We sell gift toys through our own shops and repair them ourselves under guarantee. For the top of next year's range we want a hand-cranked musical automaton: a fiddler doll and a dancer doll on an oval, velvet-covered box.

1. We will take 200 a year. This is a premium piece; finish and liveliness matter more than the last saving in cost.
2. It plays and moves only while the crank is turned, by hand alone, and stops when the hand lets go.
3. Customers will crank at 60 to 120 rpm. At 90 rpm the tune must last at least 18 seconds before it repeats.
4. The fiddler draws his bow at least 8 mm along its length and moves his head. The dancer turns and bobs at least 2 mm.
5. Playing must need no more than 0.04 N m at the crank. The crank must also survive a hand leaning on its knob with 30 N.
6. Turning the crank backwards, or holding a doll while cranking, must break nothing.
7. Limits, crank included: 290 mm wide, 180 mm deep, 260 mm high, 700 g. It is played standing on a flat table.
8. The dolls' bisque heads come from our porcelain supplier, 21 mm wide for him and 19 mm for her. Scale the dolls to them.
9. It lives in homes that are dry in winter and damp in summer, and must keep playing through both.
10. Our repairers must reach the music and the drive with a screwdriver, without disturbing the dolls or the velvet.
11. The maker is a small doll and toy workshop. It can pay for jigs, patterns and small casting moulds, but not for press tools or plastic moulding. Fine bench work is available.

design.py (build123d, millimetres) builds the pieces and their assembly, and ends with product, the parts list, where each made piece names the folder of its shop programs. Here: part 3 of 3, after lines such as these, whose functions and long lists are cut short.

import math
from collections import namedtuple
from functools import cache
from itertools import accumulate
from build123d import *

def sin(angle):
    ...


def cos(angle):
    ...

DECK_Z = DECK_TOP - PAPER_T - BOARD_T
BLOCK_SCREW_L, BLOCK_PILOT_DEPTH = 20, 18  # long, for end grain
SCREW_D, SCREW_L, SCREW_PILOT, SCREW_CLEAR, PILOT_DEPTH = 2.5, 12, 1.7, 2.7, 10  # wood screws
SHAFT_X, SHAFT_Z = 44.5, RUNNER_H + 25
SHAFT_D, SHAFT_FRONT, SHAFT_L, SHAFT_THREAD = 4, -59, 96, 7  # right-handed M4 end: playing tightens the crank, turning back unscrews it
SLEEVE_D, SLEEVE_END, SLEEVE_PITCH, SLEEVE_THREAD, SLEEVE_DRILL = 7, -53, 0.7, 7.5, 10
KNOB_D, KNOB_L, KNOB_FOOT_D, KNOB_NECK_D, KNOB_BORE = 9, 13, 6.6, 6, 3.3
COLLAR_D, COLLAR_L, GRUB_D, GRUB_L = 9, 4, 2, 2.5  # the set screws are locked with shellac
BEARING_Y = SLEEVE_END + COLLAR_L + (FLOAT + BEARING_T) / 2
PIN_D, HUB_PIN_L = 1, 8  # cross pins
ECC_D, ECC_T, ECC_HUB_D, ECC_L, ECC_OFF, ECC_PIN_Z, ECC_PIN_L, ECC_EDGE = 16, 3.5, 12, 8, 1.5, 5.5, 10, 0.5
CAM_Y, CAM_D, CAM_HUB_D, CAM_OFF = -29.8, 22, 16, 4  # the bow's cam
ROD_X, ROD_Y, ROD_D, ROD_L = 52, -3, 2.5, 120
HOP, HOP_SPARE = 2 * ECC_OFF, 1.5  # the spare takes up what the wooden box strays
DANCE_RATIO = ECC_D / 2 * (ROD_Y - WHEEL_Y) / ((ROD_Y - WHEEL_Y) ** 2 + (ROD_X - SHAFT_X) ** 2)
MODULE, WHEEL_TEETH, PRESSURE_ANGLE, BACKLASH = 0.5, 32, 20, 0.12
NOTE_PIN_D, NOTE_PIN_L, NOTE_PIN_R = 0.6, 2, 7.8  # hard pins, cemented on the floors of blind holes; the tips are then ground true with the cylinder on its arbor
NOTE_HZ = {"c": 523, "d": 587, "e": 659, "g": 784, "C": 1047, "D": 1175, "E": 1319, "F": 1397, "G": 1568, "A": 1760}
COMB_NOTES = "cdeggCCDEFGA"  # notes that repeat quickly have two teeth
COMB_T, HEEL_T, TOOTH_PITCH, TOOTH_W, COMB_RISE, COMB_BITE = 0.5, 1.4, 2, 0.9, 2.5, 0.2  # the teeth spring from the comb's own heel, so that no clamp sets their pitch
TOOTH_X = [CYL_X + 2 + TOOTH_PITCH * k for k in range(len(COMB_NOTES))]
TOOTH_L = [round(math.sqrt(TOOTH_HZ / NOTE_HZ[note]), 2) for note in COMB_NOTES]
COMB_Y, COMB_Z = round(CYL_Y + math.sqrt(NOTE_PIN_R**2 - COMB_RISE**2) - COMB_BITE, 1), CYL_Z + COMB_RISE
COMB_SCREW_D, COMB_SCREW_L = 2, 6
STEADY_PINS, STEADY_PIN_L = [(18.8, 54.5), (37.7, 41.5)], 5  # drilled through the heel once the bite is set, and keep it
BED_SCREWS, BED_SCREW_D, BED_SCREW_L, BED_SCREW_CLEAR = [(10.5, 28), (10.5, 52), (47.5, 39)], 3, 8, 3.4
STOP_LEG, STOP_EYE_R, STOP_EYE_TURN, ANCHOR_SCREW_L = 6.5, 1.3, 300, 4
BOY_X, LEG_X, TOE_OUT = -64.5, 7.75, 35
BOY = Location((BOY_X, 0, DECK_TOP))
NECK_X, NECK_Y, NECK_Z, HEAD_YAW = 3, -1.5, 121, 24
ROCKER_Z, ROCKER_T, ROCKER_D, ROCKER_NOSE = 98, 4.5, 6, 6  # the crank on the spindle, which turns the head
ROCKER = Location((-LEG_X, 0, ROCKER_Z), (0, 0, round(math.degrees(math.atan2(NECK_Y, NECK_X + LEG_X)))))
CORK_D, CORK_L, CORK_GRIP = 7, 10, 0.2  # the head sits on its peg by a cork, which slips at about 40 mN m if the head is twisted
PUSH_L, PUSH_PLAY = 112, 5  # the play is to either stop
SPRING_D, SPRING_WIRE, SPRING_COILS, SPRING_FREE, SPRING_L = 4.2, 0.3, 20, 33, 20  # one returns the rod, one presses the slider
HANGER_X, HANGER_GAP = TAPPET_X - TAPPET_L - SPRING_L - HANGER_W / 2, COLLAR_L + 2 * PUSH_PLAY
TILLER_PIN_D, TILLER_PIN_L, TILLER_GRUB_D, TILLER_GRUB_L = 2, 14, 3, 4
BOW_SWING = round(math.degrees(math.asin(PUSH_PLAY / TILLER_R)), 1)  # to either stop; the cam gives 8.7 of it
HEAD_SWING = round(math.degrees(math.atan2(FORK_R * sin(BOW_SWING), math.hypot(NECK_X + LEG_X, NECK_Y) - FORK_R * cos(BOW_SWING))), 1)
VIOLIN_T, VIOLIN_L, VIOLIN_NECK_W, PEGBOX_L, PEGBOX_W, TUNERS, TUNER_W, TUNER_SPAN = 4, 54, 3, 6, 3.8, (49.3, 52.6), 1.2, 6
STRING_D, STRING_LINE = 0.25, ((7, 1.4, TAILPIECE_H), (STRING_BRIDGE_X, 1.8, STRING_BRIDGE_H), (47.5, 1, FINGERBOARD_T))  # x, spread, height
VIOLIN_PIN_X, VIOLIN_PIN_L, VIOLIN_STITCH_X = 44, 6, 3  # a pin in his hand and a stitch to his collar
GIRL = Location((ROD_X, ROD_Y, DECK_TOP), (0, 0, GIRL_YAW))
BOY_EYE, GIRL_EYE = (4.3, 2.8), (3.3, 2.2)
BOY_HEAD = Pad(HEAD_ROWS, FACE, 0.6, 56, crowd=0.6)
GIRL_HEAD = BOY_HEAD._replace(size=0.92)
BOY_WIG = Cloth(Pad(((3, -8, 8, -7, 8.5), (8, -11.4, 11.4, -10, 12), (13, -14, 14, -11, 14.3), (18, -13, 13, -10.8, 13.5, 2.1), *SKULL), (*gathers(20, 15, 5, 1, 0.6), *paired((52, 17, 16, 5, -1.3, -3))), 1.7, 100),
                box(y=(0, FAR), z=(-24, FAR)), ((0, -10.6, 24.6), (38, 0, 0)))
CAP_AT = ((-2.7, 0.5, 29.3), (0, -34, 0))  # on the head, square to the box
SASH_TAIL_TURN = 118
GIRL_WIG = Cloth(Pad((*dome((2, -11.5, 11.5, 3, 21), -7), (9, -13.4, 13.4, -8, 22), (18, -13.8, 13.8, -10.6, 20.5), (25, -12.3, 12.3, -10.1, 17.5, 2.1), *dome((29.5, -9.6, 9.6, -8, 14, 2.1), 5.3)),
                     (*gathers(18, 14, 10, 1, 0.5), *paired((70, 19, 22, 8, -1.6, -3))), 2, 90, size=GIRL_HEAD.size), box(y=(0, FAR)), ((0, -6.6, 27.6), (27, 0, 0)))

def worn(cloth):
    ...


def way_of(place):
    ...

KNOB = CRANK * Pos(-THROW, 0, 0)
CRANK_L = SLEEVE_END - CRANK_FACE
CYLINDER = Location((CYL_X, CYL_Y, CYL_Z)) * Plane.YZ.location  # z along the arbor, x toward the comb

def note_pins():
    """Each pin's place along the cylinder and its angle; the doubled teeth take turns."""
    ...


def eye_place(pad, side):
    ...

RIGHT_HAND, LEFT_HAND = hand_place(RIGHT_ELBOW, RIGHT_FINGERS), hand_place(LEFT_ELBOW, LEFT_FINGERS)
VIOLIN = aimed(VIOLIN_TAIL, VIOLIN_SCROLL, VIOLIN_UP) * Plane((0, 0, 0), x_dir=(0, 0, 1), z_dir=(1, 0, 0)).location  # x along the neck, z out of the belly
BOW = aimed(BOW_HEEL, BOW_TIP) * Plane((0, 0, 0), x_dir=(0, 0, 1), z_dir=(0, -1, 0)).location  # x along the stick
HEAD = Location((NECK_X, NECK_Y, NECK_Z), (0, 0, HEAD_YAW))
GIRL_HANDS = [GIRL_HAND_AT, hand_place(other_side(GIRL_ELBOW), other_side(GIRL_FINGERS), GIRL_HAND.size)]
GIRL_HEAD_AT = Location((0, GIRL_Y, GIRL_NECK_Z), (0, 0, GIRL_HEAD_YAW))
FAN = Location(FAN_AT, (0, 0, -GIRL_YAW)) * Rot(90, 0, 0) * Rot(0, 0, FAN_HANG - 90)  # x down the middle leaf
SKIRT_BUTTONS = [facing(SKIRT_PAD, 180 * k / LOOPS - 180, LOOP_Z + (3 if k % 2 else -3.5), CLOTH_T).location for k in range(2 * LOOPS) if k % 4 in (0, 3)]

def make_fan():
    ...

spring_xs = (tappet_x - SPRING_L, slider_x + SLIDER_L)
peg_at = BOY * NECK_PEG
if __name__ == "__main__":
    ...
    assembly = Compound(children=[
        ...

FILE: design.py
        GIRL * FAN * make_fan(),  # Fan-1
    ])

    GOLD, RED, GREY = "#c4964a fabric", "#a32a22 fabric", "#6b6650 fabric"
    made = {  # material, finish
        "Bottom": ("plywood", "plywood"), "Wall": ("plywood", "plywood"), "Seam strap": ("plywood", "plywood"), "Block": ("spruce", "spruce"), "Deck": ("plywood", "plywood"),
        "Velvet": ("fabric", "#a8301c fabric"), "Deck paper": ("card", "#5c4522 card"), "Runner": ("beech", "#100e0c paint"),
        "Shaft": ("steel C45", "steel"), "Crank": ("cast steel", "blackened steel"), "Knob pin": ("cold-heading steel C10C", "blackened steel"),
        "Bearing block": ("beech", "beech"), "Thrust collar": ("brass C360", "brass"), "Collar": ("brass C360", "brass"), "Eccentric": ("beech", "beech"), "Bow cam": ("beech", "beech"),
        "Worm": ("free-cutting steel 11SMnPb30", "steel"), "Backstop": ("spring steel", "steel"),
        "Bedplate": ("brass CC754S", "brass"), "Cylinder": ("brass C360", "brass"), "Worm wheel": ("brass C360", "brass"), "Comb": ("tool steel O1", "steel"),
        "Arbor": ("steel C45", "steel"), "Rod": ("steel C45", "blackened steel"), "Disc": ("beech", "beech"), "Facing": ("leather", "brown leather"), "Bridge": ("beech", "beech"), "Rod collar": ("brass C360", "brass"),
        "Hanger": ("beech", "beech"), "Keeper": ("brass C360", "brass"), "Push rod": ("steel C45", "steel"), "Tappet": ("brass C360", "brass"), "Slider": ("brass C360", "brass"), "Tiller": ("brass C360", "brass"), "Spring": ("spring steel", "steel"),
        "Foot block": ("beech", "beech"), "Leg dowel": ("brass C260", "brass"), "Boot": ("beech", "#100e0c paint"), "Boy torso": ("beech", "beech"),
        "Shoulder crank": ("brass C360", "brass"), "Bow arm": ("mild steel S235", "steel"), "Violin arm": ("mild steel S235", "steel"), "Neck peg": ("mild steel S235", "steel"),
        "Bow hand": ("maple", "#cf8350 paint"), "Violin hand": ("maple", "#cf8350 paint"), "Girl hand": ("maple", "#cf8350 paint"),
        "Bow": ("mild steel S235", "blackened steel"), "Violin": ("maple", "#6e2f16 paint"), "Fingerboard": ("walnut", "#16110d paint"),
        "Boy wig": ("felt", "#c9a040 felt"), "Cap": ("fabric", GOLD), "Shirt": ("fabric", "#bfa984 fabric"), "Knee": ("fabric", GOLD), "Breeches": ("fabric", GOLD),
        "Vest": ("fabric", "#2e2110 fabric"), "Boy collar": ("fabric", "#7d7656 fabric"),
        "Bow sleeve": ("fabric", GOLD), "Violin sleeve": ("fabric", GOLD),
        "Girl torso": ("beech", "beech"), "Hip wire": ("mild steel S235", "steel"), "Girl leg": ("maple", "#c98d3c paint"), "Shoe": ("leather", "#100e0c leather"), "Drawers": ("fabric", "#43260f fabric"),
        "Girl left arm": ("mild steel S235", "steel"), "Girl right arm": ("mild steel S235", "steel"), "Girl wig": ("felt", "#c9a040 felt"),
        "Blouse": ("fabric", "#d8c0a0 fabric"), "Skirt": ("fabric", GREY),
        "Bodice": ("fabric", "#7e3418 fabric"), "Girl left sleeve": ("fabric", "#a97632 fabric"), "Girl right sleeve": ("fabric", "#a97632 fabric"),
        "Fan": ("card", "#c9a04e card"),
    }
    standard = {
        "Wood screw": f"WOOD {SCREW_D}x{SCREW_L}", "Block screw": f"WOOD {SCREW_D}x{BLOCK_SCREW_L}", "Bed screw": f"ISO7045 M{BED_SCREW_D}x{BED_SCREW_L}",
        "Comb screw": f"ISO7045 M{COMB_SCREW_D}x{COMB_SCREW_L}", "Anchor screw": f"ISO7045 M{COMB_SCREW_D}x{ANCHOR_SCREW_L}",
        "Set screw": f"ISO4026 M{GRUB_D}x{GRUB_L}", "Short set screw": f"ISO4026 M{GRUB_D}x{GRUB_D}", "Tiller screw": f"ISO4026 M{TILLER_GRUB_D}x{TILLER_GRUB_L}",
        "Short pin": f"ISO2338 {PIN_D}x{VIOLIN_PIN_L}", "Tiller pin": f"ISO2338 {TILLER_PIN_D}x{TILLER_PIN_L}",
    }
    supplied = {  # from the porcelain works, the glass blower, the ironmonger and the haberdasher: name, material, finish, grams
        "Boy head": ("bisque doll's head, 21 mm", "porcelain", "#ecc6ae paint", 9), "Girl head": ("bisque doll's head, 19 mm", "porcelain", "#ecc6b4 paint", 7),
        "Boy eye": (f"glass doll's eye, {BOY_EYE[0]} mm, grey", "glass", "#23262a plastic", 0.05), "Girl eye": (f"glass doll's eye, {GIRL_EYE[0]} mm, blue", "glass", "#3a5570 plastic", 0.04),
        "Knob": ("porcelain crank knob 9 x 13", "porcelain", "#f2f0f0 plastic", 1.1), "Neck cork": (f"bored cork {CORK_D} x {CORK_L}", "cork", "#b08a58 cork", 0.08),
        "Note pin": (f"music-box cylinder pin {NOTE_PIN_D} x {NOTE_PIN_L}, hard steel wire", "spring steel", "steel", 0.005),
        **{name: (f"slotted spring pin {PIN_D} x {length}, ISO 8752", "spring steel", "blackened steel", length / 250) for name, length in (("Cross pin", ECC_PIN_L), ("Hub pin", HUB_PIN_L), ("Steady pin", STEADY_PIN_L), ("Neck pin", HUB_PIN_L))},
        "Braid": ("plaited gold braid, 7 mm", "fabric", "#8a6f3c fabric", 5), "Button": ("covered doll's button, 3.4 mm", "fabric", "#3a2c16 fabric", 0.02),
        "Lacing": ("silk ribbon, 1.5 mm", "fabric", "#861c12 fabric", 0.02), "Fan ribbon": ("silk ribbon, 2.5 mm", "fabric", "#b8964c fabric", 0.03),
        "Sash": ("satin ribbon, 7.5 mm", "fabric", RED, 0.15), "Cap band": ("satin ribbon, 7.5 mm", "fabric", "#8a2a1a fabric", 0.12), "Sash tail": ("satin ribbon, 16 mm", "fabric", "#1c160e fabric", 0.2),
        "Belt": ("woven galloon, 7 mm", "fabric", "#24180c fabric", 0.1), "Hem": ("woven galloon, 7.5 mm", "fabric", "#3d2a14 fabric", 0.35),
        **{name: ("silk ribbon, 3 mm", "fabric", "#7c2014 fabric", 0.05) for name in ("Bow cuff", "Violin cuff", "Girl cuff")},
        **{name: ("satin piping, 1.2 mm", "fabric", GOLD, grams) for name, grams in (("Cap piping", 0.06), ("Waist piping", 0.08), ("Left seam piping", 0.02), ("Right seam piping", 0.02))},
        "Frill": ("cotton lace, 10 mm", "fabric", "#8e6428 fabric", 0.08), "Ruff": ("cotton lace, 6 mm", "fabric", "#7c5a26 fabric", 0.08), "Fringe": ("picot edging, 4.5 mm", "fabric", "#20170c fabric", 0.15),
        "Necklace": ("gilt pearl cord, 1.5 mm", "fabric", "brass", 0.1),
        **{name: ("gold cord, 1.2 mm", "fabric", "#6e4a1c fabric", grams) for name, grams in (("Skirt cord", 0.15), ("Skirt loops", 0.3), ("Left bodice cord", 0.02), ("Right bodice cord", 0.02))},
    }
    pieces = {name: {"folder": name.lower().replace(" ", "_"), "material": material, "finish": finish} for name, (material, finish) in made.items()}
    pieces["Shaft"]["threads"] = [{"male": True, "d": SHAFT_D, "pitch": SLEEVE_PITCH, "from": [0, 0, 0], "to": [0, 0, SHAFT_THREAD]}]
    pieces["Crank"]["threads"] = [{"male": False, "d": SHAFT_D, "pitch": SLEEVE_PITCH, "from": [0, 0, -CRANK_L], "to": [0, 0, SLEEVE_THREAD - CRANK_L]}]
    pieces["Knob pin"]["set"] = pieces["Backstop"]["flexible"] = True
    pieces |= {name: {"bought": size} for name, size in standard.items()}
    pieces |= {name: dict(zip(("bought", "material", "finish", "grams"), row)) for name, row in supplied.items()}

    def each(piece, count, first=1):
        return [f"{piece}-{k}" for k in range(first, first + count)]

    def ones(*names):
        return [f"{name}-1" for name in names]

    def joined(kind, base, *others):
        return [[other, base, kind] for other in others]

    def put(copies, way=None, travel=30, **more):
        return {"put": [copies] if isinstance(copies, str) else copies, **({"from": way, "travel": travel} if way is not None else {}), **more}

    def wound(*copies):  # bands and trimmings are laid round and sewn or pasted; their overlapping ends are not drawn
        return [put(copy, in_place="wound") for copy in copies]

    def world(frame, *point):
        return (frame * Pos(*point)).position

    X, Y, Z = Vector(1, 0, 0), Vector(0, 1, 0), Vector(0, 0, 1)
    pins, buttons = each("Note pin", len(note_pins())), each("Button", len(SKIRT_BUTTONS), 2)
    girl_left, girl_front = Plane(GIRL).x_dir, -Plane(GIRL).y_dir
    strings = [[("frame", world(BOY * VIOLIN, x, across_neck * spread, VIOLIN_T + height + STRING_D / 2)) for x, spread, height in STRING_LINE] for across_neck in (-1, -1 / 3, 1 / 3, 1)]

    movement = [
        {"group": "cylinder", "steps": [put("Cylinder-1"), *(put(pin, Vector(0, cos(angle), sin(angle)), 3) for pin, (_, angle) in zip(pins, note_pins())), put("Worm wheel-1", X, 6)]},
        put("Bedplate-1"), put("@cylinder", Z), put("Arbor-1", -X, 45), put("Set screw-3", Z, 6), put("Comb-1", Z), put(each("Comb screw", 2), Z, 10), put(each("Steady pin", 2), Z, 8),
    ]
    works = [
        put("Bottom-1"), put(each("Runner", 2), -Z), put(each("Wood screw", 4, 5), Z, 15), {"group": "movement", "steps": movement}, put("@movement", Z), put(each("Bed screw", 3), -Z, 12), put("Bearing block-1", Z), put(each("Wood screw", 2), -Z, 15),
        put("Worm-1", Z), put(ones("Eccentric", "Bow cam", "Collar"), Z), put("Shaft-1", -Y, SHAFT_L), put("Thrust collar-1", -Y, 12),
        put([*each("Cross pin", 2), "Hub pin-1"], X, 14), put(each("Set screw", 2), Z, 6),
        put("Backstop-1", Y, 12), put("Anchor screw-1", Y, 8),  # the coil opens and slides on while the shaft is turned forward
    ]
    push = [
        {"group": "tappet", "steps": [put("Push rod-1"), put("Tappet-1", X, 8)]},
        put("Hanger-1"), put("Rod collar-2", -Z, 12), put("Spring-1", -Z, 12), put("@tappet", X, PUSH_L),
        put("Rod collar-3", -X, 45), put("Spring-2", -X, 40), put("Slider-1", -X, 20), put("Rod collar-4", -X, 12), put(each("Set screw", 3, 5), -Z, 6),
        put(each("Keeper", 2), -Z, 10), put(each("Wood screw", 2, 9), -Z, 15),
    ]
    guide = [put("Rod-1"), put("Disc-1", -Z, 10), put("Hub pin-2", X, 25), put("Facing-1", -Z, 5), put("Bridge-1", Z, ROD_L), put("Rod collar-1", Z, ROD_L), put("Set screw-4", -Y, 6)]
    boy = [
        # arm and head are coupled and tried on the bare torso, through the open window, before he is dressed
        put("Boy torso-1"), put("Neck peg-1", Z), put("Shoulder crank-1", Y, 25), put("Neck pin-1", Plane(peg_at).x_dir, 25), put("Bow arm-1", Z, 170), put("Short set screw-1", Plane(ROCKER).y_dir, 12),
        put(each("Leg dowel", 2), -Z, 120), put("Shirt-1", -Z, 160), put("Breeches-1", -Z, 130), *wound("Sash-1", "Waist piping-1", "Left seam piping-1", "Right seam piping-1"),
        put("Knee-1", -Z, 100), put("Knee-2", -Z, 100), put(each("Boot", 2), -Z, 100),
        *wound("Vest-1", "Boy collar-1"), put("Button-1", -Y, 5),  # the shoulder seams are closed on the doll
        put("Bow sleeve-1", in_place="threaded"), *wound("Bow cuff-1"), put("Bow hand-1", way_of(RIGHT_HAND), 12),
        {"group": "left arm", "steps": [put("Violin arm-1"), put("Violin sleeve-1", in_place="threaded"), *wound("Violin cuff-1"), put("Violin hand-1", way_of(LEFT_HAND), 12)]},
        put("@left arm", X, 15),
        {"group": "violin", "steps": [put("Violin-1"), put("Fingerboard-1", way_of(VIOLIN), 5), put("Short pin-1", -way_of(VIOLIN), 10)]}, put("@violin", way_of(VIOLIN), 8),
        put("Bow-1", Plane(BOW).x_dir, 12),
        {"group": "his head", "steps": [put("Boy head-1"), *(put(f"Boy eye-{k}", way_of(HEAD * eye_place(BOY_HEAD, side)), 4) for k, side in ((1, 1), (2, -1))), put("Neck cork-1", -Z, 12),
                                        put("Boy wig-1", Plane(HEAD * worn(BOY_WIG)).y_dir), *wound("Cap band-1"), put("Cap-1", way_of(Location(*CAP_AT)), 20), *wound("Cap piping-1")]},
        put("@his head", Z, 20),
    ]
    girl = [
        put("Girl torso-1"), put("Blouse-1", Z, 70), put("Skirt-1", -Z, 40), *wound("Belt-1", "Hem-1", "Fringe-1", "Skirt cord-1", "Skirt loops-1"),
        *(put(button, way_of(GIRL * place), 4) for button, place in zip(buttons, SKIRT_BUTTONS)), put("Sash tail-1", Plane(GIRL * Rot(0, 0, SASH_TAIL_TURN)).y_dir * -1, 15),
        put("Bodice-1", Z, 45), put(ones("Left bodice cord", "Right bodice cord"), girl_front, 6), *wound("Necklace-1", "Ruff-1"),
        *(step for k, side, way in ((1, "left", girl_left), (2, "right", -girl_left)) for step in (
            {"group": f"her {side} leg", "steps": [put(f"Girl leg-{k}"), put(f"Hip wire-{k}", Z, 10), put(f"Shoe-{k}", -Z, 8), *wound(f"Lacing-{k}"), put(f"Drawers-{k}", Z, 50), *wound(f"Frill-{k}")]},
            put(f"@her {side} leg", -Z),
            {"group": f"her {side} arm", "steps": [put(f"Girl {side} arm-1"), put(f"Girl {side} sleeve-1", in_place="threaded"), *wound(f"Girl cuff-{k}"), put(f"Girl hand-{k}", way_of(GIRL * GIRL_HANDS[k - 1]), 25)]},
            put(f"@her {side} arm", way, 15))),
        put("Fan-1", -Y, 20), put("Fan ribbon-1", in_place="tied"),
        {"group": "her head", "steps": [put("Girl head-1"), *(put(f"Girl eye-{k}", way_of(GIRL * GIRL_HEAD_AT * eye_place(GIRL_HEAD, side)), 4) for k, side in ((1, 1), (2, -1))),
                                        put("Girl wig-1", Plane(GIRL * GIRL_HEAD_AT * worn(GIRL_WIG)).y_dir)]},
        put("@her head", Z, 20),
    ]

    product = {
        "name": "Hand-cranked musical automaton with fiddler and dancer",
        "yearly": 200,
        "pieces": pieces,
        "bodies": {
            "frame": ones("Bottom", "Wall", "Deck"),
            "crank": [*ones("Shaft", "Crank", "Knob pin", "Worm", "Thrust collar", "Hub pin", "Collar", "Eccentric", "Bow cam"), *each("Cross pin", 2), *each("Set screw", 2)],
            "knob": ["Knob-1"],
            "cylinder": [*ones("Cylinder", "Worm wheel"), *pins],
            "push rod": [*ones("Push rod", "Tappet", "Slider"), "Spring-2", *each("Rod collar", 3, 2), *each("Set screw", 3, 5)],  # the slider moves on the rod only under overload
            "bow arm": ones("Bow arm", "Tiller", "Tiller pin", "Tiller screw", "Shoulder crank", "Short set screw", "Bow hand", "Bow", "Bow sleeve", "Bow cuff"),
            "head": [*ones("Neck peg", "Neck pin", "Neck cork", "Boy head", "Boy wig", "Cap band", "Cap", "Cap piping"), *each("Boy eye", 2)],
            "dancer": [*ones("Rod", "Disc", "Facing", "Rod collar", "Girl torso", "Girl left arm", "Girl right arm", "Girl head", "Girl wig", "Blouse", "Skirt", "Hem", "Fringe", "Skirt cord",
                             "Skirt loops", "Belt", "Sash tail", "Bodice", "Left bodice cord", "Right bodice cord", "Necklace", "Ruff", "Girl left sleeve", "Girl right sleeve", "Fan ribbon", "Fan"),
                       "Hub pin-2", "Set screw-4", *buttons, *(copy for piece in ("Hip wire", "Girl leg", "Shoe", "Lacing", "Drawers", "Frill", "Girl hand", "Girl eye", "Girl cuff") for copy in each(piece, 2))],
        },
        "joins": [
            *joined("glue", "Wall-1", *ones("Deck", "Seam strap", "Velvet"), *each("Block", 4)), *joined("glue", "Velvet-1", "Braid-1"),
            *joined("glue", "Deck-1", *ones("Deck paper", "Hanger", "Foot block"), *each("Block", 4)), *joined("glue", "Foot block-1", *each("Leg dowel", 2)),
            *joined("stake", "Crank-1", "Knob pin-1"), *joined("press", "Shaft-1", "Hub pin-1", *each("Cross pin", 2)), *joined("press", "Bedplate-1", *each("Steady pin", 2)),
            *joined("press", "Cylinder-1", "Worm wheel-1"), *joined("glue", "Cylinder-1", *pins),
            *joined("solder", "Push rod-1", "Tappet-1"), *joined("press", "Tiller-1", "Tiller pin-1"),  # soft solder
            *joined("press", "Rod-1", "Hub pin-2"), *joined("glue", "Disc-1", "Facing-1"), *joined("glue", "Rod-1", "Girl torso-1"),
            # the boy
            *joined("glue", "Boy torso-1", *each("Leg dowel", 2), *ones("Violin arm", "Shirt")),
            *(join for k in (1, 2) for join in (*joined("glue", f"Boot-{k}", f"Leg dowel-{k}"), *joined("sew", "Breeches-1", f"Knee-{k}"))),
            *joined("sew", "Shirt-1", *ones("Breeches", "Vest")), *joined("sew", "Breeches-1", *ones("Sash", "Waist piping", "Left seam piping", "Right seam piping")),
            *joined("sew", "Vest-1", *ones("Boy collar", "Violin sleeve", "Bow sleeve")), *joined("sew", "Boy collar-1", "Button-1"),
            *joined("glue", "Bow hand-1", *ones("Bow arm", "Bow")), *joined("sew", "Bow sleeve-1", "Bow cuff-1"), *joined("sew", "Violin sleeve-1", "Violin cuff-1"),
            *joined("sew", "Bow sleeve-1", "Bow hand-1"),  # sewn into the armhole, and tacked round the wooden forearm
            *joined("glue", "Violin hand-1", "Violin arm-1", "Short pin-1"), *joined("glue", "Violin-1", "Fingerboard-1", "Short pin-1"), *joined("sew", "Violin-1", "Boy collar-1"),  # its tail is stitched to his collar
            *joined("press", "Neck peg-1", "Neck pin-1", "Neck cork-1"), *joined("glue", "Boy head-1", *ones("Neck cork", "Boy wig"), *each("Boy eye", 2)),
            *joined("sew", "Cap band-1", *ones("Boy wig", "Cap")), *joined("sew", "Cap-1", "Cap piping-1"),
            # the girl
            *joined("glue", "Girl torso-1", *ones("Girl left arm", "Girl right arm", "Girl head", "Blouse"), *each("Hip wire", 2)), *joined("glue", "Girl head-1", "Girl wig-1", *each("Girl eye", 2)),
            *(join for k, side in ((1, "left"), (2, "right")) for join in (
                *joined("glue", f"Girl leg-{k}", f"Hip wire-{k}", f"Shoe-{k}", f"Lacing-{k}", f"Drawers-{k}"), *joined("sew", f"Drawers-{k}", f"Frill-{k}"),
                *joined("glue", f"Girl hand-{k}", f"Girl {side} arm-1"), *joined("sew", f"Girl {side} sleeve-1", "Bodice-1", f"Girl cuff-{k}"))),
            *joined("sew", "Blouse-1", *ones("Skirt", "Bodice")), *joined("sew", "Skirt-1", *ones("Belt", "Hem", "Fringe", "Skirt cord", "Skirt loops"), *buttons), *joined("sew", "Belt-1", "Sash tail-1"),
            *joined("sew", "Bodice-1", *ones("Left bodice cord", "Right bodice cord", "Necklace", "Ruff")), *joined("glue", "Girl hand-1", "Fan ribbon-1"), *joined("linked", "Fan-1", "Fan ribbon-1"),
        ],
        "joints": [
            {"name": "crank", "type": "hinge", "on": "frame", "moves": "crank", "at": [SHAFT_X, BEARING_Y, SHAFT_Z], "axis": Y},
            {"name": "knob", "type": "hinge", "on": "crank", "moves": "knob", "at": world(KNOB, 0, 0, KNOB_L / 2), "axis": Y},
            {"name": "cylinder", "type": "hinge", "on": "frame", "moves": "cylinder", "at": CYLINDER.position, "axis": X},
            {"name": "dance", "type": "turn-slide", "on": "frame", "moves": "dancer", "at": [ROD_X, ROD_Y, DECK_Z], "axis": Z, "range": {"slide": [0, HOP + HOP_SPARE]}},
            {"name": "push", "type": "slide", "on": "frame", "moves": "push rod", "at": [HANGER_X, CAM_Y, SHAFT_Z], "axis": -X, "range": [-PUSH_PLAY, PUSH_PLAY]},
            {"name": "bow", "type": "hinge", "on": "frame", "moves": "bow arm", "at": world(BOY, -LEG_X, 0, ROCKER_Z), "axis": Z, "range": [-BOW_SWING, BOW_SWING]},
            {"name": "head", "type": "hinge", "on": "frame", "moves": "head", "at": world(BOY, NECK_X, NECK_Y, NECK_Z), "axis": Z, "range": [-HEAD_SWING, HEAD_SWING]},
        ],
        "stops": [*({"joint": "push", "at": side * PUSH_PLAY, "between": ["Rod collar-2", "Hanger-1"]} for side in (1, -1)),
                  {"joint": "dance.slide", "at": HOP + HOP_SPARE, "between": ["Rod collar-1", "Deck-1"]}],
        "couples": [
            {"follows": "cylinder", "drive": "crank", "ratio": 1 / WHEEL_TEETH, "between": ["Worm wheel-1", "Worm-1"]},
            # a face drive at right angles, pressed by her weight; it slips if she is held, and a few per cent in play
            {"follows": "dance.turn", "drive": "crank", "ratio": DANCE_RATIO, "friction": True, "between": ["Facing-1", "Eccentric-1"]},
            {"follows": "bow", "drive": "push", "ratio": -BOW_SWING / PUSH_PLAY, "between": ["Tiller pin-1", "Slider-1"]},
            {"follows": "head", "drive": "bow", "ratio": -HEAD_SWING / BOW_SWING, "between": ["Neck pin-1", "Shoulder crank-1"]},
        ],
        "followers": [
            {"joint": "dance.slide", "between": ["Facing-1", "Eccentric-1"], "toward": -1},
            {"joint": "push", "between": ["Tappet-1", "Bow cam-1"], "toward": -1},
        ],
        "springs": [{"copy": f"Spring-{k}", "from": [seat, [x, CAM_Y, SHAFT_Z]], "to": ["push rod", [x + SPRING_L, CAM_Y, SHAFT_Z]]} for k, seat, x in zip((1, 2), ("frame", "push rod"), spring_xs)],
        "slings": [["Bow sleeve-1", "frame", "bow arm"]],
        "plucks": [["Comb-1", "Cylinder-1"]],
        "teeth": [{"note_hz": NOTE_HZ[note], "root": [x, COMB_Y + length, COMB_Z + COMB_T / 2], "tip": [x, COMB_Y, COMB_Z + COMB_T / 2]} for note, x, length in zip(COMB_NOTES, TOOTH_X, TOOTH_L)],
        # Nothing is electrical: the hand on the crank is the only supply. The cables are the violin's four glued strings.
        "cables": [{"d": STRING_D, "finish": "#c9b07a plastic", "through": string} for string in strings],
        "order": [
            put("Deck-1"), put("Foot block-1", -Z, 20), {"group": "guide", "steps": guide}, put("@guide", -Z, 170), put(each("Wood screw", 2, 3), Z, 15), put("Deck paper-1", Z, 90),
            # the fiddler and his drive go on the open deck, before the wall
            {"group": "boy", "steps": boy}, put("@boy", Z, 45),
            {"group": "tiller", "steps": [put("Tiller-1"), put("Tiller pin-1", -Z, 6)]}, put("@tiller", -Z, 12), put("Tiller screw-1", Y, 8),
            {"group": "push", "steps": push}, put("@push", -Z, 20),
            put("Wall-1", -Z, 70), put("Seam strap-1", -Y, 10), put(each("Block", 4), -Z, 70), *wound("Velvet-1", "Braid-1"),
            {"group": "girl", "steps": girl}, put("@girl", Z, 90),
            {"group": "works", "steps": works}, put("@works", -Z, 40), put(each("Block screw", 4), -Z, 25),  # with the cam's low side toward the tappet
            {"group": "handle", "steps": [put("Crank-1"), put("Knob-1", -Y, 5), put("Knob pin-1", -Y, 20)]}, put("@handle", -Y, 20),
        ],
        "show": [{"move": {"crank": 2250}, "seconds": 6, "steady": True}],
        "spec": {
            "size": [260, None, 255],
            "grams": 535,
            "loads": [{"joint": "crank", "newton_metres": 0.04}, {"on": "Knob-1", "newtons": 30, "way": -Z}],  # playing, and a hand that leans on the knob
            "work": [{"drive": "crank", "by": "finger", "out": "cylinder", "travel": 360 / WHEEL_TEETH, "newtons": 40}],
        },
    }
